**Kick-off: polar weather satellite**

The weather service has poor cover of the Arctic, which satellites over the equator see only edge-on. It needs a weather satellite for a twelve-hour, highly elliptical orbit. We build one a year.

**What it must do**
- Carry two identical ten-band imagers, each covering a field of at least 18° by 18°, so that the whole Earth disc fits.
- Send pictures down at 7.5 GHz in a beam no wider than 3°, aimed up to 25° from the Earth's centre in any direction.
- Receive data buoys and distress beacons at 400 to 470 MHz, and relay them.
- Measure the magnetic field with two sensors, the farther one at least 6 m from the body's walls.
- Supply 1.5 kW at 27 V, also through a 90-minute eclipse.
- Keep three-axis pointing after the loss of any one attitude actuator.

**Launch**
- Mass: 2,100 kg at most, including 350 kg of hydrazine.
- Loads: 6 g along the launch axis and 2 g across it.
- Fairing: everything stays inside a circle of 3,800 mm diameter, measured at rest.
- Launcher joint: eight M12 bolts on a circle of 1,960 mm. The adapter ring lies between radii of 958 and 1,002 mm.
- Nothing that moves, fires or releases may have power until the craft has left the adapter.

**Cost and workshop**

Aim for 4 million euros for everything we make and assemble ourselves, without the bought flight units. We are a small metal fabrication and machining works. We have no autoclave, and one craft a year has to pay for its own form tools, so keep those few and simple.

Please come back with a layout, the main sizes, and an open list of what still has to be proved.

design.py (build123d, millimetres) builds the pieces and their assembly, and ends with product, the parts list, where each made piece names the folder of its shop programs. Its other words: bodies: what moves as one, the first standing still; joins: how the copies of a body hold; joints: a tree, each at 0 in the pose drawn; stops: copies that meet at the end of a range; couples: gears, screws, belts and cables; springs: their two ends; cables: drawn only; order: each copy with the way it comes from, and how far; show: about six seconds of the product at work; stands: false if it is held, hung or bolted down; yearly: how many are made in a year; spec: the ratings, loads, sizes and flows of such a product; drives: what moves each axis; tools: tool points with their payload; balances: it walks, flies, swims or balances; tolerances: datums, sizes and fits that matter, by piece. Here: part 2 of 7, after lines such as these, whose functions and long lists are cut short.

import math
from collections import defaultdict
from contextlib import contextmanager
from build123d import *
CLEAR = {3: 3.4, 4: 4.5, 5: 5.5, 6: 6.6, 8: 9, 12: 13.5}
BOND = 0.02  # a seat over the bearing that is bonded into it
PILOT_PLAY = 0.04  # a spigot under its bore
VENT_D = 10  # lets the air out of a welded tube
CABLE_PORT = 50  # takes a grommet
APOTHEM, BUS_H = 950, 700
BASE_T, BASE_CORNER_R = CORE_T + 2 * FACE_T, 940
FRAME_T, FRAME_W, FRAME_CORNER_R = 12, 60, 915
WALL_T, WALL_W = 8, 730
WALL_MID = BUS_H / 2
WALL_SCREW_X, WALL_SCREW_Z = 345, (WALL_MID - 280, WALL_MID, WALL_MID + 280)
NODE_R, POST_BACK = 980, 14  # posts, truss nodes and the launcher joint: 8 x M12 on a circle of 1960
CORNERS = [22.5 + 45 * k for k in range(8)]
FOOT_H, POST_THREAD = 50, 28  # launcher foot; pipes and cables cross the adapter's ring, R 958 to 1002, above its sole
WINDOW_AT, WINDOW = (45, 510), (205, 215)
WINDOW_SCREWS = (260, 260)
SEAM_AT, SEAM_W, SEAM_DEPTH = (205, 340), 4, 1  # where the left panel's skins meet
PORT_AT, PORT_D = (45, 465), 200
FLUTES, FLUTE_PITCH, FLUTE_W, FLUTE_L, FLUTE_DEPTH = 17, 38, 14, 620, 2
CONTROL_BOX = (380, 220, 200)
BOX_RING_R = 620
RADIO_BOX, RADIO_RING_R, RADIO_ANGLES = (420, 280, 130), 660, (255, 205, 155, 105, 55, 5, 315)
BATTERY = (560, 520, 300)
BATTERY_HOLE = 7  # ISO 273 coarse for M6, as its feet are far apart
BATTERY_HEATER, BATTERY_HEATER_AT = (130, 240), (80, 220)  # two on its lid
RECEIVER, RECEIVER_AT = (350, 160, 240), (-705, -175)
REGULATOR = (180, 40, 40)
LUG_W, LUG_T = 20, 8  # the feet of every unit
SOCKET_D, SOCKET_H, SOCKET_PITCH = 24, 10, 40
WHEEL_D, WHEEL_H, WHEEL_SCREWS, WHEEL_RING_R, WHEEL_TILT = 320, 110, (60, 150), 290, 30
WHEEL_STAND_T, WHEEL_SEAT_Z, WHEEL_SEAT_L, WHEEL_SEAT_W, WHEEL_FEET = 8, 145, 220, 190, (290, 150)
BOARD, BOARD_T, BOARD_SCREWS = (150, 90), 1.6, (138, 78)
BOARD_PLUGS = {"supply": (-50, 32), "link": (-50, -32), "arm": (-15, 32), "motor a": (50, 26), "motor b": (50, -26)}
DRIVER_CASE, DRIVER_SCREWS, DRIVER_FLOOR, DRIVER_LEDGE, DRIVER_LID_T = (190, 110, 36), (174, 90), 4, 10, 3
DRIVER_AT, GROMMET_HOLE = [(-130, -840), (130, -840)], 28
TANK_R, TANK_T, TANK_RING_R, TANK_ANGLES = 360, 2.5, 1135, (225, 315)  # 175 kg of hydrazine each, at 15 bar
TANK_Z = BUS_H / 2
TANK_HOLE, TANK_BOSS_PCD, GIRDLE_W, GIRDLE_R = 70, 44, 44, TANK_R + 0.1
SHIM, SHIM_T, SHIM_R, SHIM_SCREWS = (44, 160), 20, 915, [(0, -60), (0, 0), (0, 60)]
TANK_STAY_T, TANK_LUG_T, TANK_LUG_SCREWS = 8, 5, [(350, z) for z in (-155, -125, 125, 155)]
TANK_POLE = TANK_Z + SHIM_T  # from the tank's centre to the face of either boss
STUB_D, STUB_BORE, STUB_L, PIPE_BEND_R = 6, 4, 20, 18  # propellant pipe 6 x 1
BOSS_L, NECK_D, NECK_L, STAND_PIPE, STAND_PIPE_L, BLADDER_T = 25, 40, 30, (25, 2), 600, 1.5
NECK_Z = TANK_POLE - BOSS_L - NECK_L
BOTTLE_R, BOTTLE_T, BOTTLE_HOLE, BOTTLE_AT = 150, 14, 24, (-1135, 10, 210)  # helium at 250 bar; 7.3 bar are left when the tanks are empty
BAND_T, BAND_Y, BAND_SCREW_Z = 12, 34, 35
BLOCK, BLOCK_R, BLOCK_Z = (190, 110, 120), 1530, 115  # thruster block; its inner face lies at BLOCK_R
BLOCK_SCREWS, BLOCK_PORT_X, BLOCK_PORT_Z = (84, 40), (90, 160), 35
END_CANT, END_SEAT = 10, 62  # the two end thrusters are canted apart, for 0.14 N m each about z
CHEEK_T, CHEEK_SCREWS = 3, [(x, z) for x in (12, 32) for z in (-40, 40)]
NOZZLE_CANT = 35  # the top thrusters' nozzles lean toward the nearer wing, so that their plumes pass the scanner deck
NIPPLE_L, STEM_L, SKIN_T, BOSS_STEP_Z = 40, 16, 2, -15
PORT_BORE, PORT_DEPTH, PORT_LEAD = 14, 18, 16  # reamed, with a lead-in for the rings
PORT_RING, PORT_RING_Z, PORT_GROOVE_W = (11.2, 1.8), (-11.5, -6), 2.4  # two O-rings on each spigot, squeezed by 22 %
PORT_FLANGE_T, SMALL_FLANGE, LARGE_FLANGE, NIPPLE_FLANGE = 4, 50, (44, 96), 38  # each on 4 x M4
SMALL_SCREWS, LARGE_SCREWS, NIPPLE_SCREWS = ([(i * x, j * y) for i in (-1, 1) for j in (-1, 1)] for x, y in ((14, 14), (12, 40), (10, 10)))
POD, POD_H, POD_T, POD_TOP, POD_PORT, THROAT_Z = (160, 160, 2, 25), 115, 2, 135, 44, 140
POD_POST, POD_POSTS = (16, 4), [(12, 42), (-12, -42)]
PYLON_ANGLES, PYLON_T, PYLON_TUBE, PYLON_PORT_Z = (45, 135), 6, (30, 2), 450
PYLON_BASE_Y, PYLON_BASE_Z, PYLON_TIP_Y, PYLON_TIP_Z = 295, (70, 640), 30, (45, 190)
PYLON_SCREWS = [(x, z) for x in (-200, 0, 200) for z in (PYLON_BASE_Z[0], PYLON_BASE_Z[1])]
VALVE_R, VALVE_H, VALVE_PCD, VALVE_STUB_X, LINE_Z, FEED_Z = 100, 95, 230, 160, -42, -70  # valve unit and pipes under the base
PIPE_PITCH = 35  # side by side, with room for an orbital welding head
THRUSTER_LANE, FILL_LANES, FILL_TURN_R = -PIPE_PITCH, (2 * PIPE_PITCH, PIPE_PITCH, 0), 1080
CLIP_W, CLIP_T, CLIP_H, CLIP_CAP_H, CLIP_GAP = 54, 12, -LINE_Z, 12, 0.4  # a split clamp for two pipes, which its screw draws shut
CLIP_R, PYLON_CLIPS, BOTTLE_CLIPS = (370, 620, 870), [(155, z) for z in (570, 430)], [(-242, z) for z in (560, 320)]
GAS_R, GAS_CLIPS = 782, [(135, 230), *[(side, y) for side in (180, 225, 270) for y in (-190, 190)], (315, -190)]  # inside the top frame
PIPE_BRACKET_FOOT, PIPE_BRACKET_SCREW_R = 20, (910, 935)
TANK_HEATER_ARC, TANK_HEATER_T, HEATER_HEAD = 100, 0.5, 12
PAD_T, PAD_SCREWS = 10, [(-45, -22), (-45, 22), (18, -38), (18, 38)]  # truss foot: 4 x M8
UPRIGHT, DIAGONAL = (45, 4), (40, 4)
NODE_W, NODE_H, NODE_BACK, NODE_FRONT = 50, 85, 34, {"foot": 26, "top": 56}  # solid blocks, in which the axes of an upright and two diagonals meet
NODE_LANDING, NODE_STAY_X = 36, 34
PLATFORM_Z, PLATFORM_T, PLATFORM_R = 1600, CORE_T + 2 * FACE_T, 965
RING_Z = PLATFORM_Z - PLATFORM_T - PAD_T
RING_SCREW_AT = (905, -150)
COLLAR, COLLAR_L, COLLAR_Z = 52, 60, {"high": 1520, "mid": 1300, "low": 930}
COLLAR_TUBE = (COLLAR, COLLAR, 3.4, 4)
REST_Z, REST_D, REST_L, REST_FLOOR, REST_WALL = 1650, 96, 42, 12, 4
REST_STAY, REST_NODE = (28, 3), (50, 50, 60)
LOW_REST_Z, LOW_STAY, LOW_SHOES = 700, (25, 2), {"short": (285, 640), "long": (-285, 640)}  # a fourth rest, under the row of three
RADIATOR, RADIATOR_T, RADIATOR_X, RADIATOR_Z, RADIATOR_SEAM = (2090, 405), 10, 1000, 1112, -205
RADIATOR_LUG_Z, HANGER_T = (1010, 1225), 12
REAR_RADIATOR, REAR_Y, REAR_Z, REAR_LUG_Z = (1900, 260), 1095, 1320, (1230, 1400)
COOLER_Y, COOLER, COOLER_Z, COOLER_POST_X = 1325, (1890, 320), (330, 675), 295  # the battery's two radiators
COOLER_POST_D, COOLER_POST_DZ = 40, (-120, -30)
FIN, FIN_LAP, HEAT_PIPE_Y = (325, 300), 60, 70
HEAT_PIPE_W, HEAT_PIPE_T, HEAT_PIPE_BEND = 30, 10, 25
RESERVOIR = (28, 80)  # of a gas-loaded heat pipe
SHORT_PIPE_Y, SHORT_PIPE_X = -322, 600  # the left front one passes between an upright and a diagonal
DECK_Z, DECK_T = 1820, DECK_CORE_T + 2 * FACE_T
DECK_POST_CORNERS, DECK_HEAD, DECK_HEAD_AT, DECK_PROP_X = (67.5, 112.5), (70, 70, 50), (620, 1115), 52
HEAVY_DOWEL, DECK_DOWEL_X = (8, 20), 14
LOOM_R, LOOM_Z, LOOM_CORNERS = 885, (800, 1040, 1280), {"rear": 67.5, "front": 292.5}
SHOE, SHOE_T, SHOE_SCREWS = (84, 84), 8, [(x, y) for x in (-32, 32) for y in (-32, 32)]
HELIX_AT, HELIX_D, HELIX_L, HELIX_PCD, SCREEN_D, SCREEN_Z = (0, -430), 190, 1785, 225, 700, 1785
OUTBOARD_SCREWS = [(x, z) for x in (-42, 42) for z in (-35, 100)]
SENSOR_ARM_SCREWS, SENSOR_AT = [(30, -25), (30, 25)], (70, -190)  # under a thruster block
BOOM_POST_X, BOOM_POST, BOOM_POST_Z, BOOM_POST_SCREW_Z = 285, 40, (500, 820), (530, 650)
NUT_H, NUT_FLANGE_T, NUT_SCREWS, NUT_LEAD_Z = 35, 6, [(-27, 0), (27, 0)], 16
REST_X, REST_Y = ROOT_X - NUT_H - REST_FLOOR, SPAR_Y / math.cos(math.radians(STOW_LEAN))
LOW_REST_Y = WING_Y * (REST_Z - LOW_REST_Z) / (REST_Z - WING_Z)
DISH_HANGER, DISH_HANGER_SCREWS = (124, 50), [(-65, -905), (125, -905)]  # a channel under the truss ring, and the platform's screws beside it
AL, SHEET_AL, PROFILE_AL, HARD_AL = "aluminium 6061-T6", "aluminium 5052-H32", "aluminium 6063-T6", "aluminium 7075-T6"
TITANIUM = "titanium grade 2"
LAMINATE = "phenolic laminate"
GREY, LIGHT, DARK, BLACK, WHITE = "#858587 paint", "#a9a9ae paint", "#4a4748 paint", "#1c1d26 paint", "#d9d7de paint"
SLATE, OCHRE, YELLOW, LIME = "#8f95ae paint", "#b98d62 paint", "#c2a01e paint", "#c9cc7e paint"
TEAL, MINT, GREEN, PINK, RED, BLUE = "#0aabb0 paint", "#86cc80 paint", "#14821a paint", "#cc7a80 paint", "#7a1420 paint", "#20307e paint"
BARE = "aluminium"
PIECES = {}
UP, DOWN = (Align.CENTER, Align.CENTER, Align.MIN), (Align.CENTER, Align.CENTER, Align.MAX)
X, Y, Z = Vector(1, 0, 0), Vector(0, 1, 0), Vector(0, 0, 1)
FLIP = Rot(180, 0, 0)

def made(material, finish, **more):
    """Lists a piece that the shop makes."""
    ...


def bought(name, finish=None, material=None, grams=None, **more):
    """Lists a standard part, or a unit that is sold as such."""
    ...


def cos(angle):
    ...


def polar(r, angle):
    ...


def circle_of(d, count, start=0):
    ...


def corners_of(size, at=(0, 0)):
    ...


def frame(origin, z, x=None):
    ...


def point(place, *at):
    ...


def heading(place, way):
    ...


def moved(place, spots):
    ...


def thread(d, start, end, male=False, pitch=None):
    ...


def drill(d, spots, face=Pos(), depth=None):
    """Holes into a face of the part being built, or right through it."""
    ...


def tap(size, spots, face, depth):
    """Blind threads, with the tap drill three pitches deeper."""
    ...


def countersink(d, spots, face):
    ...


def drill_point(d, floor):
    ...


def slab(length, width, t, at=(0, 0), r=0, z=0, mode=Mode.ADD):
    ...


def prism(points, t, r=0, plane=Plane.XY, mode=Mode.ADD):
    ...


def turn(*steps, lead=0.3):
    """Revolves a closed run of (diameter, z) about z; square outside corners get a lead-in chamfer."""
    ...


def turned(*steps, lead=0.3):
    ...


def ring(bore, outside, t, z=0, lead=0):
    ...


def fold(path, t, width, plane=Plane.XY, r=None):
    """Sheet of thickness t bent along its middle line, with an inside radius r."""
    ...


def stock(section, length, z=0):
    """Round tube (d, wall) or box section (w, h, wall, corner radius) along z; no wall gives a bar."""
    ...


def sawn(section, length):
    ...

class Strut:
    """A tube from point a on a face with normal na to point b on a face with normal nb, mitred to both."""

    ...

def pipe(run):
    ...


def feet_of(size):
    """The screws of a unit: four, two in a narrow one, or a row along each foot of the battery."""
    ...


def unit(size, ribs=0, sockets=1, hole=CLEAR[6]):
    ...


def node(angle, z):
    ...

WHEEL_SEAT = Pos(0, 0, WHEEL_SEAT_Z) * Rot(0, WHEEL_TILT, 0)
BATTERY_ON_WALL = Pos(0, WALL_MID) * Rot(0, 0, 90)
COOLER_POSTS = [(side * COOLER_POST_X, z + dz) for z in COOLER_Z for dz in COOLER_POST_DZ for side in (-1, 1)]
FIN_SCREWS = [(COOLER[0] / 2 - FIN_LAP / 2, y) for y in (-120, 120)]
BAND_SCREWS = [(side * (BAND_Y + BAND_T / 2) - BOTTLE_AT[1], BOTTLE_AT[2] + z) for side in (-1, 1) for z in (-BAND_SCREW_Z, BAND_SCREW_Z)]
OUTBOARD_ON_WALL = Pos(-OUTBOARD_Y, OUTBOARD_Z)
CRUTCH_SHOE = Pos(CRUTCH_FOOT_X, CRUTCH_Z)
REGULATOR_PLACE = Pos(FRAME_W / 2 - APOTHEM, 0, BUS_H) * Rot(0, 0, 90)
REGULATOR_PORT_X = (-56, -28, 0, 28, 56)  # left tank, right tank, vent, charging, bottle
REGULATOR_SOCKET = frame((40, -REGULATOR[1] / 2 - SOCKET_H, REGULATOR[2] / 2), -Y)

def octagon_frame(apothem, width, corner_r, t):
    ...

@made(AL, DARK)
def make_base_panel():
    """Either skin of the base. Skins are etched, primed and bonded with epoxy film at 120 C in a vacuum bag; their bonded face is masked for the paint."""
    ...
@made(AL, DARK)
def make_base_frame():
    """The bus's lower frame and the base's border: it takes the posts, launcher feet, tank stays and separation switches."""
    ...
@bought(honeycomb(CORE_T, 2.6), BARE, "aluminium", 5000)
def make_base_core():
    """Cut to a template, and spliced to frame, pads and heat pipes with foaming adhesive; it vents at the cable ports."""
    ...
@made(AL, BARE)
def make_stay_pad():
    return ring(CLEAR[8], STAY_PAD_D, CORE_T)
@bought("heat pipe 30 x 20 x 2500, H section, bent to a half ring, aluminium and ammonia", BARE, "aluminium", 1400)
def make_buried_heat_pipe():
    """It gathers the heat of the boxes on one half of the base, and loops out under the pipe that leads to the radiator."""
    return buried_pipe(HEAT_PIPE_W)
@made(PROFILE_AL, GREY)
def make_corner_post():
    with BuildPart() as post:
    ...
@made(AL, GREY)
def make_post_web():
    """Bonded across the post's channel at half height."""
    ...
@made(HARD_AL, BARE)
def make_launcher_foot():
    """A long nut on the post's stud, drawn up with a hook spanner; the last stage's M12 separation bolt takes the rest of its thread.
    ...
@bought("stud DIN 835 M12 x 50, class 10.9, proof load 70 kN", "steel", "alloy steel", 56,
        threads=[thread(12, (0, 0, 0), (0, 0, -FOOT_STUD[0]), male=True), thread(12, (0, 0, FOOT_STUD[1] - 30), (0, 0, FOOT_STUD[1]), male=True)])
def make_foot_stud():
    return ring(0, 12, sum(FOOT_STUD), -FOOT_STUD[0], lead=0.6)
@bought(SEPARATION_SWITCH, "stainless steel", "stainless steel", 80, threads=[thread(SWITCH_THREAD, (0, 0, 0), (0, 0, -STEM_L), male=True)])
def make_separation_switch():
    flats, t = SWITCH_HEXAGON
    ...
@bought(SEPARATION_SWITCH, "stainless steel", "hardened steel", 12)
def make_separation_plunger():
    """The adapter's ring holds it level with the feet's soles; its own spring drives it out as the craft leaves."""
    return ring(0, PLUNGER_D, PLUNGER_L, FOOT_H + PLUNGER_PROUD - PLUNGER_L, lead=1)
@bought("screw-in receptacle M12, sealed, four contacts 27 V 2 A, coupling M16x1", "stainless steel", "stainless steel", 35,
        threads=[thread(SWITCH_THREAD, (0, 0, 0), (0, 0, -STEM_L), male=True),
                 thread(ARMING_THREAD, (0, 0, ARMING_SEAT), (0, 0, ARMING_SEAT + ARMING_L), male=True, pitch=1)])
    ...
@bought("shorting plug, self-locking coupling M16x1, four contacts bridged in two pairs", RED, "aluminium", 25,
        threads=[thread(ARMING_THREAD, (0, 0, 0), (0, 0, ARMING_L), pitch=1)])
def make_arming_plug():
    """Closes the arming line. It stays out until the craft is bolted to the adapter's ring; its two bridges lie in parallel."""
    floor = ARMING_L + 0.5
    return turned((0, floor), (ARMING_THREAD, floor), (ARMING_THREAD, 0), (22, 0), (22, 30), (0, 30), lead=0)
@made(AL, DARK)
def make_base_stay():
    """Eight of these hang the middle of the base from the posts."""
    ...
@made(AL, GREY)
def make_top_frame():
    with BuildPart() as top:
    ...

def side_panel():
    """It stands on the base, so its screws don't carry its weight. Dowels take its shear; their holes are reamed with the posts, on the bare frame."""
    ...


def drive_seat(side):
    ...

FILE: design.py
@made(AL, GREY)
def make_left_panel():
    with BuildPart() as panel:
        side_panel()
        drive_seat(-1)
        slab(*WINDOW, WALL_T, WINDOW_AT, r=10, mode=Mode.SUBTRACT)
        slab(SEAM_W, BUS_H, SEAM_DEPTH, (SEAM_AT[0], WALL_MID), z=WALL_T - SEAM_DEPTH, mode=Mode.SUBTRACT)
        slab(WALL_W, SEAM_W, SEAM_DEPTH, (0, SEAM_AT[1]), z=WALL_T - SEAM_DEPTH, mode=Mode.SUBTRACT)
        drill(6, corners_of(WINDOW_SCREWS, WINDOW_AT) + moved(OUTBOARD_ON_WALL, OUTBOARD_SCREWS))
        drill(CLEAR[6], BAND_SCREWS)
        drill(5, BOTTLE_CLIPS)
    return panel.part


@made(AL, LIGHT)
def make_window_frame():
    with BuildPart() as rim:
        slab(310, 295, WALL_T, r=6)
        slab(*WINDOW, WALL_T, r=10, mode=Mode.SUBTRACT)
        drill(CLEAR[6], corners_of(WINDOW_SCREWS))
    return rim.part


@made(AL, DARK)
def make_right_panel():
    with BuildPart() as panel:
        side_panel()
        drive_seat(1)
        drill(PORT_D, [PORT_AT])
    return panel.part


FLUTE_X = [(k - FLUTES // 2) * FLUTE_PITCH for k in range(FLUTES)]


@made(AL, LIGHT)
def make_front_panel():
    with BuildPart() as panel:
        side_panel()
        with BuildSketch(Plane.XY.offset(WALL_T)):
            with Locations(*[(x, WALL_MID) for x in FLUTE_X]):
                SlotOverall(FLUTE_L, FLUTE_W, rotation=90)
        extrude(amount=-FLUTE_DEPTH, mode=Mode.SUBTRACT)
        drill(6, moved(CRUTCH_SHOE, SHOE_SCREWS))
        drill(CLEAR[8], [(BOOM_POST_X, z) for z in BOOM_POST_SCREW_Z])
    return panel.part


@made(AL, DARK)
def make_battery_panel():
    with BuildPart() as panel:
        side_panel()
        drill(6, moved(BATTERY_ON_WALL, feet_of(BATTERY)))
        drill(CLEAR[12], COOLER_POSTS)
    return panel.part


@made(AL, GREY)
def make_tank_panel():
    """A hoop round the tank, held from each corner by spokes."""
    with BuildPart() as panel:
        side_panel()
        with BuildSketch():
            with Locations((0, TANK_Z)):
                Rectangle(640, 620)
                Circle(335, mode=Mode.SUBTRACT)
                for angle in (-45, 45):
                    Rectangle(1000, 20, rotation=angle, mode=Mode.SUBTRACT)
                Circle(314)
        extrude(amount=WALL_T, mode=Mode.SUBTRACT)
        drill(6, [(side * x, TANK_Z + z) for x, z in TANK_LUG_SCREWS for side in (-1, 1)])
    return panel.part


@made(AL, DARK)
def make_pylon_panel():
    with BuildPart() as panel:
        side_panel()
        drill(6, PYLON_SCREWS)
        drill(5, PYLON_CLIPS)
        drill(CABLE_PORT, [(0, PYLON_PORT_Z)])  # the thrusters' cable
    return panel.part


@made(SHEET_AL, DARK)
def make_wheel_stand():
    """Leans a reaction wheel outward, as one edge of the pyramid."""
    t = WHEEL_STAND_T
    (x0, _, z0), (x1, _, z1) = (point(WHEEL_SEAT, side * WHEEL_SEAT_L / 2, 0, -t / 2) for side in (-1, 1))
    toe = WHEEL_FEET[0] / 2 + 16
    with BuildPart() as stand:
        fold([(-toe, t / 2), (x0, t / 2), (x0, z0), (x1, z1), (x1, t / 2), (toe, t / 2)], t, WHEEL_SEAT_W, Plane.XZ.offset(-WHEEL_SEAT_W / 2), r=12)
        drill(6, corners_of(WHEEL_FEET), Pos(0, 0, t), t)
        drill(CLEAR[6], corners_of(WHEEL_SCREWS), WHEEL_SEAT, t)
    return stand.part


REACTION_WHEEL = "reaction wheel 27 V 80 W, 40 N m s at 3000 rpm, brushless motor 0.2 N m with Hall sensors and driver"


@bought(REACTION_WHEEL, DARK, "aluminium", 7500, threads=[thread(6, (*at, 0), (*at, 14)) for at in corners_of(WHEEL_SCREWS)])
def make_wheel_case():
    with BuildPart() as case:
        turn((0, 0), (WHEEL_SEAT_W, 0), (WHEEL_SEAT_W, 10), (WHEEL_D, 20), (WHEEL_D, WHEEL_H - 20), (120, WHEEL_H), (SOCKET_D, WHEEL_H),
             (SOCKET_D, WHEEL_H + SOCKET_H), (0, WHEEL_H + SOCKET_H), lead=0)
        add(ring(20, WHEEL_D - 8, 62, 24), mode=Mode.SUBTRACT)
        drill(6, corners_of(WHEEL_SCREWS), FLIP, 14)
        drill(3.5, [(60, 0)], FLIP, 25)  # vents to space
    return case.part


@bought(REACTION_WHEEL, "steel", "stainless steel", 8500)
def make_wheel_rotor():
    return turned((20.06, 24.1), (60, 24.1), (60, 53), (270, 53), (270, 30), (WHEEL_D - 16, 30), (WHEEL_D - 16, 80), (270, 80), (270, 57), (60, 57),
                  (60, 85.9), (20.06, 85.9), lead=0)


@bought("on-board computer 27 V 40 W, four redundant lanes", BLACK, "aluminium", 16000)
def make_computer():
    return unit(CONTROL_BOX, 3, sockets=7)


@bought("control and power switching unit 27 V 20 W, fused outputs, those to wheels, valves and scanners behind an arming relay of 20 A", BLACK, "aluminium", 17000)
def make_control_box():
    return unit(CONTROL_BOX, 5, sockets=7)


@bought("array and battery regulator 27 V 100 A, with fuses and arming switch of two relays in parallel", BLACK, "aluminium", 24000)
def make_power_regulator():
    return unit(CONTROL_BOX, 7, sockets=7)


@bought("nickel-hydrogen battery 27 V 140 Ah, with protection and thermistors", DARK, "aluminium", 110000)
def make_battery():
    return unit(BATTERY, 4, hole=BATTERY_HOLE)


@made(AL, BARE)
def make_driver_case():
    length, width, height = DRIVER_CASE
    with BuildPart() as case:
        slab(length, width, height, r=6)
        slab(BOARD[0] + 8, BOARD[1] + 8, height, r=7, z=DRIVER_LEDGE, mode=Mode.SUBTRACT)
        slab(BOARD_SCREWS[0] - 8, BOARD[1] + 8, height, r=7, z=DRIVER_FLOOR, mode=Mode.SUBTRACT)
        drill(CLEAR[5], corners_of(DRIVER_SCREWS))
        drill(3, corners_of(BOARD_SCREWS))
    return case.part


@made(AL, BARE)
def make_driver_lid():
    with BuildPart() as lid:
        slab(*DRIVER_CASE[:2], DRIVER_LID_T, r=6)
        drill(CLEAR[5], corners_of(DRIVER_SCREWS))
        drill(GROMMET_HOLE, list(BOARD_PLUGS.values()))
    return lid.part


@made("FR4", "green")
def make_driver_board():
    with BuildPart() as board:
        slab(*BOARD, BOARD_T)
        drill(3.2, corners_of(BOARD_SCREWS))
    return board.part


# ======== Propulsion

def half_shell(radius, t, hole):
    """Its pole is the origin, on the inner face."""
    with BuildPart() as shell:
        with BuildSketch(Plane.XZ):
            with Locations((0, radius - t)):
                Circle(radius)
                Circle(radius - t, mode=Mode.SUBTRACT)
            with Locations((hole / 2, radius - t)):
                Rectangle(radius, 2 * radius, align=(Align.MIN, Align.MAX), mode=Mode.INTERSECT)
        revolve(axis=Axis.Z)
    return shell.part


@made(TITANIUM, TEAL)
def make_tank_shell():
    return half_shell(TANK_R, TANK_T, TANK_HOLE)


PIECES["Lower tank shell"] = {**PIECES["Tank shell"], "finish": WHITE}


@made(TITANIUM, GREY)
def make_tank_girdle():
    return ring(2 * GIRDLE_R, 2 * (GIRDLE_R + TANK_T), GIRDLE_W, -GIRDLE_W / 2)


@made(TITANIUM, GREY)
def make_tank_lug():
    """Two of these take the tank's weight from the girdle into the side panel."""
    nose = round(math.sqrt((GIRDLE_R + TANK_T) ** 2 - (TANK_RING_R - APOTHEM - TANK_LUG_T) ** 2), 1)
    side = [(nose, GIRDLE_W / 2), (334, 60), (334, 168), (WALL_W / 2 - 1, 168)]
    with BuildPart() as lug:
        prism(side + [(x, -z) for x, z in reversed(side)], TANK_LUG_T, r=2)
        drill(15, [(WALL_SCREW_X, 0)])  # over the head of the panel's screw
        drill(CLEAR[6], TANK_LUG_SCREWS)
    return lug.part


@made(TITANIUM, WHITE)
def make_block_cheek():
    """A pair of these stands on the tank and takes a thruster block between them; the origin is the block's."""
    half = BLOCK[2] / 2
    with BuildPart() as cheek:
        prism([(-150, 0), (0, -half), (42, -half), (42, half), (0, half), (-32, 205), (-150, 205)], CHEEK_T, r=4)
        drill(round(2 * math.sqrt(TANK_R ** 2 - (BLOCK[1] / 2) ** 2), 1), [(TANK_RING_R - BLOCK_R, TANK_Z - BLOCK_Z)])
        drill(CLEAR[6], CHEEK_SCREWS)
    return cheek.part


STAND_PIPE_SPIGOT = STAND_PIPE[0] - 2 * STAND_PIPE[1] - 0.2
STAND_PIPE_HOLES = [40 + 100 * k for k in range(6)]


def tank_boss(bore, *inner_end):
    """z = 0 is its mounting face."""
    turn((bore, STUB_L), (STUB_D, STUB_L), (STUB_D, 8), (15.8, 8), (15.8, 0), (TANK_HOLE - 0.2, 0), (TANK_HOLE - 0.2, -BOSS_L), *inner_end)
    tap(6, circle_of(TANK_BOSS_PCD, 4, 45), Pos(), 14)


@made(TITANIUM, "titanium")
def make_outlet_boss():
    """Its neck takes the bladder and the stand pipe."""
    neck = -BOSS_L - NECK_L
    with BuildPart() as boss:
        tank_boss(STUB_BORE, (NECK_D, -BOSS_L), (NECK_D, neck), (STAND_PIPE_SPIGOT, neck), (STAND_PIPE_SPIGOT, neck - 6), (2 * STUB_BORE, neck - 6),
                  (2 * STUB_BORE, BOSS_STEP_Z), (STUB_BORE, BOSS_STEP_Z + 1.2))
    return boss.part


@made(TITANIUM, "titanium")
def make_gas_boss():
    """Lets the gas in sideways, where the full bladder can't shut it off."""
    with BuildPart() as boss:
        tank_boss(0, (0, -BOSS_L))
        drill(STUB_BORE, [(0, 0)], Pos(0, 0, STUB_L), STUB_L + BOSS_L - 3)
        drill(3.5, [(0, 0)], frame((TANK_HOLE / 2, 0, 6 - BOSS_L), X), TANK_HOLE / 2)
    return boss.part


@made(TITANIUM, "titanium")
def make_stand_pipe():
    with BuildPart() as tube:
        stock(STAND_PIPE, STAND_PIPE_L)
        drill(7, [(0, z) for z in STAND_PIPE_HOLES], Location(Plane.XZ))
    return tube.part


@made(TITANIUM, "titanium")
def make_stand_pipe_cap():
    """Keeps the tube's edge off the empty bladder."""
    return turned((0, -6), (STAND_PIPE_SPIGOT, -6), (STAND_PIPE_SPIGOT, 0), (STAND_PIPE[0], 0), (STAND_PIPE[0], 8), (21, 12), (12, 14), (0, 14))


@bought("propellant bladder 175 l, EPDM", "black rubber", "rubber EPDM", 1900)
def make_bladder():
    """Drawn part full."""
    t, end = BLADDER_T, -NECK_Z - 20
    return turned((NECK_D + 2 * t, end), (NECK_D + 2 * t, -NECK_Z - t), (300, -NECK_Z - t), (560, -210), (560, 210), (300, NECK_Z + t), (0, NECK_Z + t),
                  (0, NECK_Z), (299, NECK_Z), (557, 209), (557, -209), (299, -NECK_Z), (NECK_D, -NECK_Z), (NECK_D, end), lead=0)


@bought("stepless ear clamp 44, band 7 x 0.6", "stainless steel", "stainless steel 316", 6)
def make_bladder_clamp():
    """Closed, it squeezes the bladder's neck by a fifth."""
    bore = NECK_D + 1.6 * BLADDER_T
    with BuildPart() as clamp:
        add(ring(bore, bore + 1.2, 7))
        slab(3, 7, 7, (bore / 2 + 1.6, 0))
    return clamp.part


@made(AL, GREY)
def make_tank_shim():
    """Skimmed to suit the height of the welded tank."""
    with BuildPart() as shim:
        slab(*SHIM, SHIM_T, r=5)
        drill(CLEAR[8], SHIM_SCREWS)
    return shim.part


@made(AL, GREY)
def make_tank_stay():
    """One at each pole keeps the tank from tipping on its lugs."""
    with BuildPart() as stay:
        side = [(SHIM_R - 22, 80), (SHIM_R + 22, 80), (SHIM_R + 60, 18), (TANK_RING_R - 50, 18), (TANK_RING_R - 30, 30), (TANK_RING_R + 30, 30)]
        prism(side + [(x, -y) for x, y in reversed(side)], TANK_STAY_T, r=8)
        drill(17, [(TANK_RING_R, 0)])
        drill(CLEAR[6], circle_of(TANK_BOSS_PCD, 4, 45), Pos(TANK_RING_R, 0))
        drill(CLEAR[8], SHIM_SCREWS, Pos(SHIM_R, 0))
    return stay.part


@made(TITANIUM, MINT)
def make_bottle_shell():
    """The square rims are butted and welded right through by electron beam, as are port and plug; the seams are X-rayed and proved at 375 bar."""
    return half_shell(BOTTLE_R, BOTTLE_T, BOTTLE_HOLE)


@made(TITANIUM, "titanium")
def make_bottle_port():
    return turned((STUB_BORE, -BOTTLE_T - 4), (BOTTLE_HOLE - 0.2, -BOTTLE_T - 4), (BOTTLE_HOLE - 0.2, 5), (STUB_D, 5), (STUB_D, STUB_L), (STUB_BORE, STUB_L))


@made(TITANIUM, MINT)
def make_bottle_plug():
    return ring(0, BOTTLE_HOLE - 0.2, BOTTLE_T + 6, -BOTTLE_T - 2, lead=0.3)


@made(TITANIUM, DARK)
def make_bottle_band():
    reach = -BOTTLE_AT[0] - APOTHEM
    with BuildPart() as band:
        Cylinder(BOTTLE_R + 6, BAND_T, align=UP)
        slab(reach, 100, BAND_T, (reach / 2, 0))
        drill(round(2 * math.sqrt(BOTTLE_R ** 2 - BAND_Y ** 2), 1), [(0, 0)])
        tap(6, [(-BAND_SCREW_Z, 0), (BAND_SCREW_Z, 0)], frame((reach, 0, BAND_T / 2), X, Y), 14)
    return band.part


BLOCK_SEAT = frame((BLOCK_R, 0, BLOCK_Z), X, Y)
TOP_PORTS = [Pos(x, 0, BLOCK[2] / 2) for x in BLOCK_PORT_X]
LOW_PORTS = [Pos(x, 0, -BLOCK[2] / 2) * FLIP for x in BLOCK_PORT_X]
BLOCK_MIDDLE = Pos(sum(BLOCK_PORT_X) / 2, 0)
END_PORTS = [BLOCK_MIDDLE * Rot(0, 0, side * END_CANT) * frame((END_SEAT, 0, side * BLOCK_PORT_Z), X, Z) for side in (-1, 1)]
HEATER_PORT = BLOCK_MIDDLE * frame((0, BLOCK[1] / 2, 0), Y)
POD_SEATS = {"Top": BLOCK_MIDDLE * Pos(0, 0, BLOCK[2] / 2), "End": frame((BLOCK[0], 0, 0), X, Z)}
INLET_PORT = frame((0, 0, -BLOCK_PORT_Z), -X, Z)

GALLERIES = [(port, 10, BLOCK[2] / 2 + 2) for port in TOP_PORTS + LOW_PORTS] + [(INLET_PORT, 9, BLOCK_PORT_X[0])]
GALLERIES += [(port, 10, END_SEAT + BLOCK_PORT_Z + 5) for port in END_PORTS]
FITTINGS = {"Nipple": ([INLET_PORT], NIPPLE_SCREWS), "Large thruster": (LOW_PORTS, LARGE_SCREWS), "Small thruster": (END_PORTS, SMALL_SCREWS),
            "Canted thruster": (TOP_PORTS, SMALL_SCREWS)}


@made(AL, GREEN)
def make_thruster_block():
    """Drilled galleries lead from one inlet to six thrusters; no thread is wetted."""
    with BuildPart() as block:
        slab(*BLOCK, (BLOCK[0] / 2, 0), z=-BLOCK[2] / 2)
        for side, port in zip((-1, 1), END_PORTS):
            with Locations(port * Pos(side * (BLOCK[2] / 2 - BLOCK_PORT_Z), 0)):
                Box(BLOCK[2], 2 * BLOCK[1], END_SEAT, align=UP, mode=Mode.SUBTRACT)
        for seat in POD_SEATS.values():
            tap(6, POD_POSTS, seat, 16)
        tap(12, [(0, 0)], HEATER_PORT, STEM_L + 4)
        for port, d, depth in GALLERIES:
            drill(PORT_BORE, [(0, 0)], port, PORT_DEPTH)
            drill_point(PORT_BORE, port * Pos(0, 0, -PORT_DEPTH))
            countersink(PORT_LEAD, [(0, 0)], port)
            drill(d, [(0, 0)], port, depth)
        for ports, spots in FITTINGS.values():
            for port in ports:
                tap(4, spots, port, 10)
        for port, d, depth in GALLERIES[-2:]:
            drill_point(d, port * Pos(0, 0, -depth))
        tap(6, corners_of(BLOCK_SCREWS), frame((0, 0, 0), -X, Y), 16)
        for side in (-1, 1):
            tap(6, CHEEK_SCREWS, frame((0, side * BLOCK[1] / 2, 0), Y * side, X), 13)
        tap(6, SENSOR_ARM_SCREWS, Pos(0, 0, -BLOCK[2] / 2) * FLIP, 10)
    return block.part


@made(AL, PINK)
def make_pod_shell():
    """The heat shield round a pair of small thrusters."""
    return sawn(POD, POD_H)


@made(AL, PINK)
def make_pod_post():
    """Two carry a pod from the cool block, so that it touches no thruster."""
    return sawn(POD_POST, POD_TOP)


def pod_lid(name, ports):
    nozzles = [POD_SEATS[name].inverse() * port for port in ports]
    with BuildPart() as lid:
        slab(*POD[:2], POD_T, r=POD[3])
        drill(POD_PORT, [tuple(point(nozzle, 0, 0, THROAT_Z))[:2] for nozzle in nozzles])
        drill(CLEAR[6], POD_POSTS)
    return lid.part


@made(AL, PINK)
def make_top_pod_lid():
    return pod_lid("Top", TOP_PORTS)


@made(AL, PINK)
def make_end_pod_lid():
    return pod_lid("End", END_PORTS)


STEM = thread(12, (0, 0, 0), (0, 0, -STEM_L), male=True)


@bought("O-ring ISO 3601 11.2 x 1.8, EPDM 80 for hydrazine", "black rubber", "rubber EPDM", 0.12)
def make_port_ring():
    with BuildPart() as seal:
        Torus(sum(PORT_RING) / 2, PORT_RING[1] / 2)
    return seal.part


def port_spigot(bore):
    """From the bore at its tip, over the grooves of both rings, to the flange's face."""
    d, root, half = PORT_BORE - PILOT_PLAY, PORT_RING[0], PORT_GROOVE_W / 2
    grooves = [step for z in PORT_RING_Z for step in ((d, z - half), (root, z - half), (root, z + half), (d, z + half))]
    return (bore, -STEM_L), (d, -STEM_L), *grooves, (d, 0)


def small_thruster(nozzle):
    """Flange, valve, heat barrier and chamber; the nozzle's throat lies at `nozzle`."""
    with BuildPart() as thruster:
        turn(*port_spigot(3), (SMALL_FLANGE, 0), (SMALL_FLANGE, PORT_FLANGE_T), (30, PORT_FLANGE_T), (30, 65), (12, 65), (12, 105), (26, 105), (26, THROAT_Z),
             (0, THROAT_Z), (0, THROAT_Z - 4), (16, THROAT_Z - 4), (16, 110), (3, 110), lead=0)
        add(nozzle * turned((0, -3), (8, -3), (8, 4), (13, 16), (0, 16), lead=0))
        add(nozzle * turned((0, -8), (2, -8), (2, 4), (11, 16), (0, 16), lead=0), mode=Mode.SUBTRACT)
        drill(CLEAR[4], SMALL_SCREWS)
    return thruster.part


@bought("hydrazine thruster 0.5 N, flanged, with valve 27 V 5 W and bed heater", "steel", "stainless steel 316", 400)
def make_small_thruster():
    return small_thruster(Pos(0, 0, THROAT_Z))


@bought(f"hydrazine thruster 0.5 N, flanged, nozzle canted {NOZZLE_CANT} degrees, with valve 27 V 5 W and bed heater", "steel", "stainless steel 316", 400)
def make_canted_thruster():
    return small_thruster(Pos(0, 0, THROAT_Z) * Rot(0, 0, 45) * Rot(0, NOZZLE_CANT, 0))


@bought("screw-in heater M12, 27 V 10 W, with thermostat 10 C and thermal cut-out", "stainless steel", "stainless steel 316", 35, threads=[STEM])
def make_block_heater():
    with BuildPart() as heater:
        with BuildSketch():
            RegularPolygon(8.5, 6, major_radius=False)
        extrude(amount=HEATER_HEAD)
        Cylinder(6, STEM_L, align=DOWN)
    return heater.part


@bought("polyimide foil heater 630 x 36, 27 V 30 W, with thermostat 10 C and thermal cut-out", "#b9741c plastic", "polyimide", 30)
def make_tank_heater():
    r = GIRDLE_R + TANK_T
    with BuildPart() as heater:
        with BuildSketch(Plane.XZ.rotated((0, 0, -TANK_HEATER_ARC / 2))), Locations((r + TANK_HEATER_T / 2 + BOND, 0)):
            Rectangle(TANK_HEATER_T, GIRDLE_W - 8)
        revolve(axis=Axis.Z, revolution_arc=TANK_HEATER_ARC)
        with Locations(frame((r + HEATER_HEAD, 0, 0), X)):
            Cylinder(8, HEATER_HEAD - TANK_HEATER_T / 2, align=DOWN)
    return heater.part


@bought("hydrazine thruster 5 N, flanged, with valve 27 V 9 W and bed heater", LIME, "stainless steel 316", 680)
def make_large_thruster():
    with BuildPart() as thruster:
        slab(*LARGE_FLANGE, PORT_FLANGE_T, r=10)
        drill(CLEAR[4], LARGE_SCREWS)
        drill(PORT_BORE, [(0, 0)])
        turn(*port_spigot(3), (40, 0), (40, 25), (66, 25), (66, 95), (16, 95), (32, 120), (30, 120), (3, 90), lead=0)
    return thruster.part


@bought("flanged weld nipple, spigot 14 to 6 mm pipe", "titanium", TITANIUM, 40)
def make_nipple():
    with BuildPart() as nipple:
        turn(*port_spigot(STUB_BORE), (NIPPLE_FLANGE, 0), (NIPPLE_FLANGE, PORT_FLANGE_T), (19, PORT_FLANGE_T), (19, 14), (STUB_D, 14), (STUB_D, NIPPLE_L),
             (STUB_BORE, NIPPLE_L), lead=0)
        drill(CLEAR[4], NIPPLE_SCREWS)
    return nipple.part


def stub(face, length, depth):
    with Locations(face):
        Cylinder(STUB_D / 2, length, align=DOWN)
    drill(STUB_BORE, [(0, 0)], face, depth)


@bought("propellant valve unit 27 V 20 W: latch valves, filter, pressure sensors, thermostats for the lines", "titanium", TITANIUM, 9000)
def make_valve_unit():
    lines = [(a, 0) for a in TANK_ANGLES] + [(a, THRUSTER_LANE) for a in TANK_ANGLES + PYLON_ANGLES] + [(PYLON_ANGLES[1], lane) for lane in FILL_LANES]
    with BuildPart() as valves:
        turn((0, SOCKET_H), (SOCKET_D, SOCKET_H), (SOCKET_D, 0), (VALVE_PCD + 24, 0), (VALVE_PCD + 24, -LUG_T), (2 * VALVE_R, -LUG_T),
             (2 * VALVE_R, -VALVE_H), (0, -VALVE_H), lead=0)
        drill(CLEAR[6], circle_of(VALVE_PCD, 4))
        for angle, lane in lines:
            stub(Rot(0, 0, angle) * frame((VALVE_STUB_X, lane, LINE_Z), X), VALVE_STUB_X - 60, VALVE_STUB_X - 25)
        drill(2 * VALVE_R - 40, [(0, 0)], Pos(0, 0, LINE_Z + 6), 12)
    return valves.part


@bought("gas pressure regulator 250 to 15 bar, with latching inlet valve 27 V 10 W, check valves and 20 bar relief valve", "titanium", TITANIUM, 900)
def make_gas_regulator():
    """Its inlet valve shuts the bottle off between burns."""
    length, width, height = REGULATOR
    with BuildPart() as body:
        slab(length, width, LUG_T)
        slab(length - 2 * LUG_W, width, height, r=4)
        slab(120, 10, 10, z=15, mode=Mode.SUBTRACT)
        for x in REGULATOR_PORT_X:
            stub(Pos(x, 0, height + STUB_L), STUB_L, STUB_L + 20)
        with Locations(REGULATOR_SOCKET):
            Cylinder(SOCKET_D / 2, SOCKET_H, align=DOWN)
        drill(CLEAR[6], feet_of(REGULATOR))
    return body.part


def gas_run(port, *between):
    start = point(REGULATOR_PLACE, REGULATOR_PORT_X[port], 0, REGULATOR[2] + STUB_L)
    return [tuple(start), (start.X, start.Y, GAS_Z), *between]


def round_frame(port, lane, angle, y):
    """From the regulator along the inside of the top frame, in the clips' outer (1) or inner (-1) groove, to y on the side at `angle`."""
    r, step = GAS_R + lane * PIPE_PITCH / 2, 45 if angle > 180 else -45
    corners = [polar(r / cos(22.5), side + step / 2) for side in range(180, angle, step)]
    return gas_run(port, *[(*at, GAS_Z) for at in [(-r, REGULATOR_PORT_X[port]), *corners, *moved(Rot(0, 0, angle), [(r, y)])]])


def over_tank(angle):
    return [(*polar(TANK_RING_R, angle), z) for z in (GAS_Z, TANK_Z + TANK_POLE + STUB_L)]


GAS_Z, NIPPLE_R, BOTTLE_PORT_Y = BUS_H + 95, BLOCK_R - NIPPLE_L, BOTTLE_AT[1] + BOTTLE_R + STUB_L
FEED_RUN = [(VALVE_STUB_X, 0, LINE_Z), (TANK_RING_R - 100, 0, LINE_Z), (TANK_RING_R - 50, 0, FEED_Z), (TANK_RING_R, 0, FEED_Z), (TANK_RING_R, 0, -SHIM_T - STUB_L)]
THRUSTER_RUN = [(VALVE_STUB_X, THRUSTER_LANE, LINE_Z), (TANK_RING_R + 80, THRUSTER_LANE, LINE_Z), (NIPPLE_R - 60, 0, BLOCK_Z - BLOCK_PORT_Z),
                (NIPPLE_R, 0, BLOCK_Z - BLOCK_PORT_Z)]
LEFT_GAS_RUN, RIGHT_GAS_RUN = (round_frame(port, lane, TANK_ANGLES[port], 0) + over_tank(TANK_ANGLES[port]) for port, lane in enumerate((1, -1)))
BOTTLE_DROP = -APOTHEM - CLIP_H, -BOTTLE_CLIPS[0][0] - PIPE_PITCH / 2
BOTTLE_RUN = gas_run(4, (*BOTTLE_DROP, GAS_Z), (*BOTTLE_DROP, BOTTLE_AT[2]), (BOTTLE_AT[0], BOTTLE_DROP[1], BOTTLE_AT[2]), (BOTTLE_AT[0], BOTTLE_PORT_Y, BOTTLE_AT[2]))


@made(TITANIUM, "titanium")
def make_feed_pipe():
    return pipe(FEED_RUN)


@made(TITANIUM, "titanium")
def make_thruster_pipe():
    return pipe(THRUSTER_RUN)


@made(TITANIUM, "titanium")
def make_left_gas_pipe():
    return pipe(LEFT_GAS_RUN)


@made(TITANIUM, "titanium")
def make_right_gas_pipe():
    return pipe(RIGHT_GAS_RUN)


@made(TITANIUM, "titanium")
def make_bottle_pipe():
    return pipe(BOTTLE_RUN)


def clip_half(height):
    """The pipes' axes lie in y = 0."""
    slab(CLIP_W, height - CLIP_GAP / 2, CLIP_T, (0, (height + CLIP_GAP / 2) / 2), z=-CLIP_T / 2)
    drill(STUB_D, circle_of(PIPE_PITCH, 2))
    drill(CLEAR[5], [(0, 0)], Location(Plane.XZ))


@made(LAMINATE, "#4a3524 plastic")
def make_pipe_clip():
    with BuildPart() as clip:
        clip_half(CLIP_H)
    return clip.part


@made(LAMINATE, "#4a3524 plastic")
def make_clip_cap():
    """A notch in each groove passes the pipe's heating cable."""
    with BuildPart() as cap:
        clip_half(CLIP_CAP_H)
        for at in circle_of(PIPE_PITCH, 2):
            slab(2.4, STUB_D + 5.2, CLIP_T, at, z=-CLIP_T / 2, mode=Mode.SUBTRACT)
    return cap.part


@made(AL, DARK)
def make_pipe_bracket():
    """Reaches in from the top frame, and carries a clip of the gas pipes."""
    top, heel, edge = GAS_Z - CLIP_H - BUS_H, APOTHEM - 5, APOTHEM - FRAME_W
    inner, outer = GAS_R - CLIP_W / 2, GAS_R + CLIP_W / 2
    with BuildPart() as bracket:
        prism([(edge, 0), (heel, 0), (heel, PIPE_BRACKET_FOOT), (edge + 8, PIPE_BRACKET_FOOT), (outer, top), (inner, top), (inner, top - 16)], CLIP_T)
        tap(5, [(0, 0)], frame((GAS_R, top, CLIP_T / 2), Y), 13)
        drill(CLEAR[5], [(r, CLIP_T / 2) for r in PIPE_BRACKET_SCREW_R], Location(Plane.XZ))
    return bracket.part


def pylon_leg(level, side):
    return Strut(PYLON_TUBE, (APOTHEM + PYLON_T, side * PYLON_BASE_Y, PYLON_BASE_Z[level]), X, (BLOCK_R - PYLON_T, side * PYLON_TIP_Y, PYLON_TIP_Z[level]), X)


def pylon_side(side):
    """The plane that touches both legs of one side: x toward the tip, y the height."""
    a, b = (Vector(end.X, end.Y) for end in pylon_leg(0, side).ends)
    return frame(a, (b - a).cross(Z), b - a) * Pos(0, 0, -(side * (PYLON_TUBE[0] + SKIN_T) + SKIN_T) / 2)


@made(AL, DARK)
def make_pylon_base():
    middle, height = sum(PYLON_BASE_Z) / 2, PYLON_BASE_Z[1] - PYLON_BASE_Z[0]
    with BuildPart() as base:
        slab(2 * PYLON_BASE_Y + 64, height + 64, PYLON_T, (0, middle), r=10)
        slab(2 * PYLON_BASE_Y - 64, height - 64, PYLON_T, (0, middle), r=30, mode=Mode.SUBTRACT)
        drill(CLEAR[6], PYLON_SCREWS)
        drill(VENT_D, corners_of((2 * PYLON_BASE_Y, height), (0, middle)))
    return base.part


@made(AL, DARK)
def make_pylon_tip():
    with BuildPart() as tip:
        slab(BLOCK[1], 215, PYLON_T, r=8)
        drill(CLEAR[6], corners_of(BLOCK_SCREWS))
        drill(NIPPLE_FLANGE + 2, [(0, -BLOCK_PORT_Z)])
    return tip.part


@made(AL, GREY)
def make_lower_pylon_leg():
    return pylon_leg(0, 1).part()


@made(AL, GREY)
def make_upper_pylon_leg():
    return pylon_leg(1, 1).part()


FILL_VALVES = [(200, 230), (340, 200), (470, 130), (340, 290), (130, 390)]  # left tank, right tank, thruster lines, gas vent, helium


@made(SHEET_AL, DARK)
def make_pylon_skin():
    low, high = ([(pylon_side(-1).inverse() * Pos(end)).position for end in pylon_leg(level, -1).ends] for level in (0, 1))
    outline = [a + (b - a) * share for (a, b), share in ((low, 0.05), (low, 0.9), (high, 0.9), (high, 0.05))]
    with BuildPart() as skin:
        prism([(p.X, p.Y) for p in outline], SKIN_T)
        drill(CLEAR[12], FILL_VALVES)
    return skin.part


@bought("fill and drain valve M12, 250 bar, capped, with a stub for 6 mm pipe", RED, TITANIUM, 150, threads=[STEM])
def make_fill_coupling():
    return turned((0, 0), (STUB_BORE, 0), (STUB_BORE, -NIPPLE_L), (STUB_D, -NIPPLE_L), (STUB_D, -STEM_L), (12, -STEM_L), (12, 0), (50, 0), (50, 14), (34, 14),
                  (34, 50), (0, 50), lead=0)


def fill_run(k):
    """From a coupling into the pylon, then down and under the base to the valve unit."""
    start, inward = point(pylon_side(1), *FILL_VALVES[k], NIPPLE_L), heading(pylon_side(1), Z)
    lane = FILL_LANES[k]
    return [tuple(start), tuple(start - inward * ((start.Y - lane) / inward.Y)), (FILL_TURN_R, lane, LINE_Z), (VALVE_STUB_X, lane, LINE_Z)]


def charge_run(k, lane):
    """From the regulator over the top frame, and down the panel inside the pylon to a coupling."""
    side, y = Rot(0, 0, PYLON_ANGLES[1]), PYLON_CLIPS[0][0] + lane * PIPE_PITCH / 2
    bend, end = (point(side * pylon_side(1), *FILL_VALVES[k], NIPPLE_L + out) for out in (50, 0))
    drop = [tuple(point(side, APOTHEM + CLIP_H, y, z)) for z in (GAS_Z, bend.Z)]
    return round_frame(k - 1, lane, PYLON_ANGLES[1], y) + drop + [tuple(bend), tuple(end)]


VENT_RUN, CHARGE_RUN = charge_run(3, -1), charge_run(4, 1)


@made(TITANIUM, "titanium")
def make_left_fill_pipe():
    return pipe(fill_run(0))


@made(TITANIUM, "titanium")
def make_right_fill_pipe():
    return pipe(fill_run(1))


@made(TITANIUM, "titanium")
def make_drain_pipe():
    return pipe(fill_run(2))


@made(TITANIUM, "titanium")
def make_vent_pipe():
    return pipe(VENT_RUN)


@made(TITANIUM, "titanium")
def make_charge_pipe():
    return pipe(CHARGE_RUN)


# ======== Truss, radiators and decks

def truss_foot(*nose):
    side = moved(Rot(0, 0, 22.5), [(44, 115), (-32, 115)]) + [(-60, 36)]
    prism([*nose, *side, *[(x, -y) for x, y in reversed(side)]], PAD_T, r=6)
    drill(19, [(0, 0)])  # over the head of the post's screw, which locates it
    drill(CLEAR[8], PAD_SCREWS)


@made(AL, LIGHT)
def make_truss_foot():
    with BuildPart() as pad:
        truss_foot((47, 0))
    return pad.part


@made(AL, LIGHT)
def make_rear_truss_foot():
    """Its nose takes a deck prop."""
    with BuildPart() as pad:
        truss_foot((DECK_PROP_X + 28, -20), (DECK_PROP_X + 28, 20))
        drill(VENT_D, [(DECK_PROP_X + VENT_D / 2, 0)])
    return pad.part


RING_SCREWS = [spot for k in range(8) for spot in moved(Rot(0, 0, 45 * k), [RING_SCREW_AT])] + circle_of(2 * (NODE_R - 50), 8, 22.5) + DISH_HANGER_SCREWS


@made(AL, LIGHT)
def make_truss_ring():
    with BuildPart() as top:
        octagon_frame(APOTHEM - 12, FRAME_W, FRAME_CORNER_R - 5, PAD_T)
        drill(8, RING_SCREWS)
    return top.part


@made(AL, LIGHT)
def make_truss_upright():
    return sawn(UPRIGHT, RING_Z - BUS_H - PAD_T - NODE_H)


def truss_node(kind):
    slab(NODE_BACK + NODE_FRONT[kind], NODE_W, NODE_H, ((NODE_FRONT[kind] - NODE_BACK) / 2, 0))


@made(AL, LIGHT)
def make_foot_node():
    with BuildPart() as block:
        truss_node("foot")
        drill(19, [(0, 0)])  # over the head of the post's screw
    return block.part


@made(AL, LIGHT)
def make_top_node():
    """Its nose takes the stays of the wing rests."""
    with BuildPart() as block:
        truss_node("top")
    return block.part


def truss_diagonal(angle, side):
    foot, top = node(angle, BUS_H + PAD_T + NODE_LANDING), node(angle + side * 45, RING_Z - NODE_LANDING)
    x, y = polar(NODE_W / 2 / cos(22.5), side * 112.5)
    return Strut(DIAGONAL, point(foot, x, y), heading(foot, Y), point(top, x, -y), heading(top, Y), vented=True)


@made(AL, LIGHT)
def make_truss_diagonal():
    return truss_diagonal(CORNERS[1], 1).part()


@made(AL, LIGHT)
def make_counter_diagonal():
    return truss_diagonal(CORNERS[1], -1).part()


@made(AL, LIGHT)
def make_truss_collar():
    return sawn(COLLAR_TUBE, COLLAR_L)


# The legs of the three upper rests on the +x side: y of the rest, corner, level, and the face of the rest's node on which it lands
REST_LEGS = {
    "rear short": (REST_Y, 22.5, "high", -Y), "rear long": (REST_Y, 67.5, "high", -X), "rear low": (REST_Y, 67.5, "low", -Z),
    "front short": (-REST_Y, 337.5, "high", Y), "front long": (-REST_Y, 292.5, "high", -X), "front low": (-REST_Y, 292.5, "low", -Z),
    "middle rear": (0, 22.5, "high", Y), "middle front": (0, 337.5, "high", -Y), "middle low": (0, 22.5, "mid", -Z),
}


def rest_place(half, y, z=REST_Z):
    return Rot(0, 0, half) * frame((REST_X, y, z), X, Y)


def on_top_node(corner, level):
    return level == "high" and corner in CORNERS[::2]


def rest_leg(name):
    y, corner, level, landing = REST_LEGS[name]
    width, _, length = REST_NODE
    root, tip = node(corner, COLLAR_Z[level]), Vector(REST_X - length / 2, y, REST_Z) + landing * (length if landing.X else width) / 2
    face = max((X, Y, -Y), key=lambda way: heading(root, way).dot(tip - root.position))
    if on_top_node(corner, level):
        spot = X * NODE_FRONT["top"] if face.X else X * NODE_STAY_X + face * NODE_W / 2
    else:
        spot = face * COLLAR / 2
    return Strut(REST_STAY, point(root, *spot), heading(root, face), tip, landing, vented=True)


def bipod_leg(name, hand=1):
    """From a shoe on the side panel to the back of the low rest; `hand` is -1 on the left."""
    y, z = LOW_SHOES[name]
    return Strut(LOW_STAY, (hand * (APOTHEM + SHOE_T), y, z), X * hand, (hand * REST_X, LOW_REST_Y + math.copysign(22, y), LOW_REST_Z), X * hand)


@made(AL, GREY)
def make_short_bipod_leg():
    return bipod_leg("short").part()


@made(AL, GREY)
def make_long_bipod_leg():
    return bipod_leg("long").part()


@made(AL, LIGHT)
def make_rest_node():
    with BuildPart() as block:
        slab(*REST_NODE, z=-REST_NODE[2])
    return block.part


@made(AL, LIGHT)
def make_rear_short_stay():
    return rest_leg("rear short").part()


@made(AL, LIGHT)
def make_rear_long_stay():
    return rest_leg("rear long").part()


@made(AL, LIGHT)
def make_rear_low_stay():
    return rest_leg("rear low").part()


@made(AL, LIGHT)
def make_front_short_stay():
    return rest_leg("front short").part()


@made(AL, LIGHT)
def make_front_long_stay():
    return rest_leg("front long").part()


@made(AL, LIGHT)
def make_front_low_stay():
    return rest_leg("front low").part()


@made(AL, LIGHT)
def make_middle_rear_stay():
    return rest_leg("middle rear").part()


@made(AL, LIGHT)
def make_middle_front_stay():
    return rest_leg("middle front").part()


@made(AL, LIGHT)
def make_middle_low_stay():
    return rest_leg("middle low").part()


@made(AL, LIGHT)
def make_stowage_rest():
    """Holds one release nut of the folded wing."""
    inside = REST_D - 2 * REST_WALL
    with BuildPart() as rest:
        turn((0, 0), (REST_D, 0), (REST_D, REST_L), (inside, REST_L), (inside, REST_FLOOR), (0, REST_FLOOR))
        drill(6, NUT_SCREWS)
        drill(8, [(0, 0)], frame((0, -REST_D / 2, REST_FLOOR + NUT_LEAD_Z), -Y), 2 * REST_WALL)
    return rest.part


def hanger(reach):
    with BuildPart() as lug:
        Cylinder(36, HANGER_T, align=UP)
        slab(reach, 36, HANGER_T, (reach / 2, 0))
        drill(UPRIGHT[0] + 0.3, [(0, 0)])
        tap(6, [(0, 0)], frame((reach, 0, HANGER_T / 2), X), 12)
    return lug.part


@made(AL, LIGHT)
def make_loom_bracket():
    """Leads a cable loom up beside a truss upright."""
    reach = NODE_R - LOOM_R
    with BuildPart() as bracket:
        slab(reach + 66, 66, SHOE_T, (-reach / 2, 0), r=32)
        drill(UPRIGHT[0] + 0.3, [(0, 0)])
        drill(CABLE_PORT, [(-reach, 0)])
    return bracket.part


NODE_FAR, NODE_NEAR = polar(NODE_R, 22.5)


@made(AL, LIGHT)
def make_side_hanger():
    return hanger(RADIATOR_X - NODE_FAR)


@made(AL, LIGHT)
def make_rear_hanger():
    return hanger(REAR_Y - NODE_FAR)


def radiator(x0, x1, height, screws, size=6):
    with BuildPart() as panel:
        slab(x1 - x0, height, RADIATOR_T, ((x0 + x1) / 2, 0), r=3)
        drill(CLEAR[size], screws)
    return panel.part


def hanger_screws(side, levels, middle):
    return [(side * NODE_NEAR, z + HANGER_T / 2 - middle) for z in levels]


@made(AL, LIGHT)
def make_long_radiator():
    return radiator(RADIATOR_SEAM + 3, RADIATOR[0] / 2, RADIATOR[1], hanger_screws(1, RADIATOR_LUG_Z, RADIATOR_Z))


@made(AL, LIGHT)
def make_short_radiator():
    return radiator(-RADIATOR[0] / 2, RADIATOR_SEAM - 3, RADIATOR[1], hanger_screws(-1, RADIATOR_LUG_Z, RADIATOR_Z))


REAR_SCREWS = hanger_screws(-1, REAR_LUG_Z, REAR_Z) + hanger_screws(1, REAR_LUG_Z, REAR_Z)
COOLER_SCREWS = [(side * COOLER_POST_X, dz) for dz in COOLER_POST_DZ for side in (-1, 1)]


@made(AL, DARK)
def make_rear_radiator():
    return radiator(-REAR_RADIATOR[0] / 2, REAR_RADIATOR[0] / 2, REAR_RADIATOR[1], REAR_SCREWS)


@made(AL, GREY)
def make_battery_radiator():
    with BuildPart() as panel:
        add(radiator(-COOLER[0] / 2, COOLER[0] / 2, COOLER[1], COOLER_SCREWS, 12))
        drill(6, [(side * x, y) for x, y in FIN_SCREWS for side in (-1, 1)])
    return panel.part


@made(AL, BLACK)
def make_radiator_fin():
    start = COOLER[0] / 2 - FIN_LAP
    return radiator(start, start + FIN[0], FIN[1], FIN_SCREWS)


@bought("heat pipe 30 x 10 x 800, aluminium and ammonia", LIGHT, "aluminium", 400)
def make_heat_pipe():
    """Joggled from the radiator's face to the fin's."""
    edge = COOLER[0] / 2
    back = [(edge - 550, 0), (edge + 5, 0), (edge + 45, RADIATOR_T), (edge + 250, RADIATOR_T)]
    with BuildPart() as bar:
        prism(back + [(x, z - HEAT_PIPE_T) for x, z in reversed(back)], HEAT_PIPE_W, plane=Plane.XZ.offset(-HEAT_PIPE_W / 2))
    return bar.part


def bent_heat_pipe(*path):
    with BuildPart() as bar:
        fold(path, HEAT_PIPE_T, HEAT_PIPE_W, Plane.XZ.offset(-HEAT_PIPE_W / 2), r=HEAT_PIPE_BEND)
    return bar.part


def radio_heat_pipe(face, low, start=RADIO_RING_R - RADIO_BOX[1] / 2):
    """Along a transponder's lid, then down a radiator's back."""
    x, z = face - HEAT_PIPE_T / 2, PLATFORM_Z - PLATFORM_T - RADIO_BOX[2] - HEAT_PIPE_T / 2
    return bent_heat_pipe((start, z), (x, z), (x, low + 15))


@bought("heat pipe 30 x 10 x 1000, bent square, aluminium and ammonia", DARK, "aluminium", 500)
def make_side_heat_pipe():
    return radio_heat_pipe(RADIATOR_X, RADIATOR_Z - RADIATOR[1] / 2)


@bought("heat pipe 30 x 10 x 920, bent square, aluminium and ammonia", DARK, "aluminium", 460)
def make_short_heat_pipe():
    return radio_heat_pipe(RADIATOR_X, RADIATOR_Z - RADIATOR[1] / 2, SHORT_PIPE_X)


@bought("heat pipe 30 x 10 x 820, bent square, aluminium and ammonia", DARK, "aluminium", 410)
def make_rear_heat_pipe():
    return radio_heat_pipe(REAR_Y, REAR_Z - REAR_RADIATOR[1] / 2)


@bought("heat pipe 30 x 10 x 1400, cranked, aluminium and ammonia", DARK, "aluminium", 700)
def make_base_heat_pipe():
    """From the base, past the top frame, to a side radiator."""
    half, low = HEAT_PIPE_T / 2, RADIATOR_Z - RADIATOR[1] / 2
    inner, outer = APOTHEM - FRAME_W - half, RADIATOR_X - half
    return bent_heat_pipe((BOX_RING_R + CONTROL_BOX[1] / 2 + 5, BASE_T + half), (inner, BASE_T + half), (inner, BUS_H + 60), (outer, low - 20), (outer, low + 350))


@bought("variable-conductance heat pipe 30 x 10 x 500, hairpin, aluminium and ammonia, with gas reservoir, shut below 5 C", DARK, "aluminium", 310)
def make_battery_heat_pipe():
    """From the battery's lid to the radiator behind it. As the battery cools, the gas fills the condenser; all four then leak about 70 W."""
    near, far, edge, end = APOTHEM + BATTERY[2] + HEAT_PIPE_T / 2, COOLER_Y - HEAT_PIPE_T / 2, BATTERY[1] / 2, 30
    with BuildPart() as bar:
        add(bent_heat_pipe((end, near), (edge, near), (edge, far), (end, far)))
        with Locations(frame((end, 0, far - RESERVOIR[0] / 2), X)):
            Cylinder(RESERVOIR[0] / 2, RESERVOIR[1], align=UP)
    return bar.part


@bought("polyimide foil heater 130 x 240, 27 V 60 W, with thermostat 0 C and thermal cut-out", "#b9741c plastic", "polyimide", 40)
def make_battery_heater():
    with BuildPart() as heater:
        slab(*BATTERY_HEATER, TANK_HEATER_T, r=5)
        Cylinder(8, HEATER_HEAD, align=UP)
    return heater.part

@made(LAMINATE, GREY)
def make_radiator_post():
    """It insulates, so that the battery's heat reaches the radiator by the heat pipes alone."""
    with BuildPart() as post:
        stock((COOLER_POST_D, 0), COOLER_Y - APOTHEM)
        for end in (FLIP, Pos(0, 0, COOLER_Y - APOTHEM)):
            tap(12, [(0, 0)], end, POST_THREAD)
    return post.part


PLATFORM_PORTS = {"masts": (0, 400), "dish": (110, -740), "deck": (150, 840), "tube": HELIX_AT, "receiver": (RECEIVER_AT[0], -40)}  # cable ways
DECK_PORT = (0, 960)
DECK_POSTS = [polar(NODE_R, a) for a in DECK_POST_CORNERS]
DECK_HEADS = [(math.copysign(DECK_HEAD_AT[0], x), DECK_HEAD_AT[1]) for x, _ in DECK_POSTS]
DECK_SEATS = [frame((*at, DECK_Z - DECK_T), Z, Vector(head) - Vector(post)) for post, head in zip(DECK_POSTS, DECK_HEADS) for at in (post, head)]
DECK_DOWELS = [spot for seat in DECK_SEATS for spot in moved(seat, [(DECK_DOWEL_X, 0)])]
DECK_POST_L = DECK_Z - DECK_T - RING_Z - PAD_T
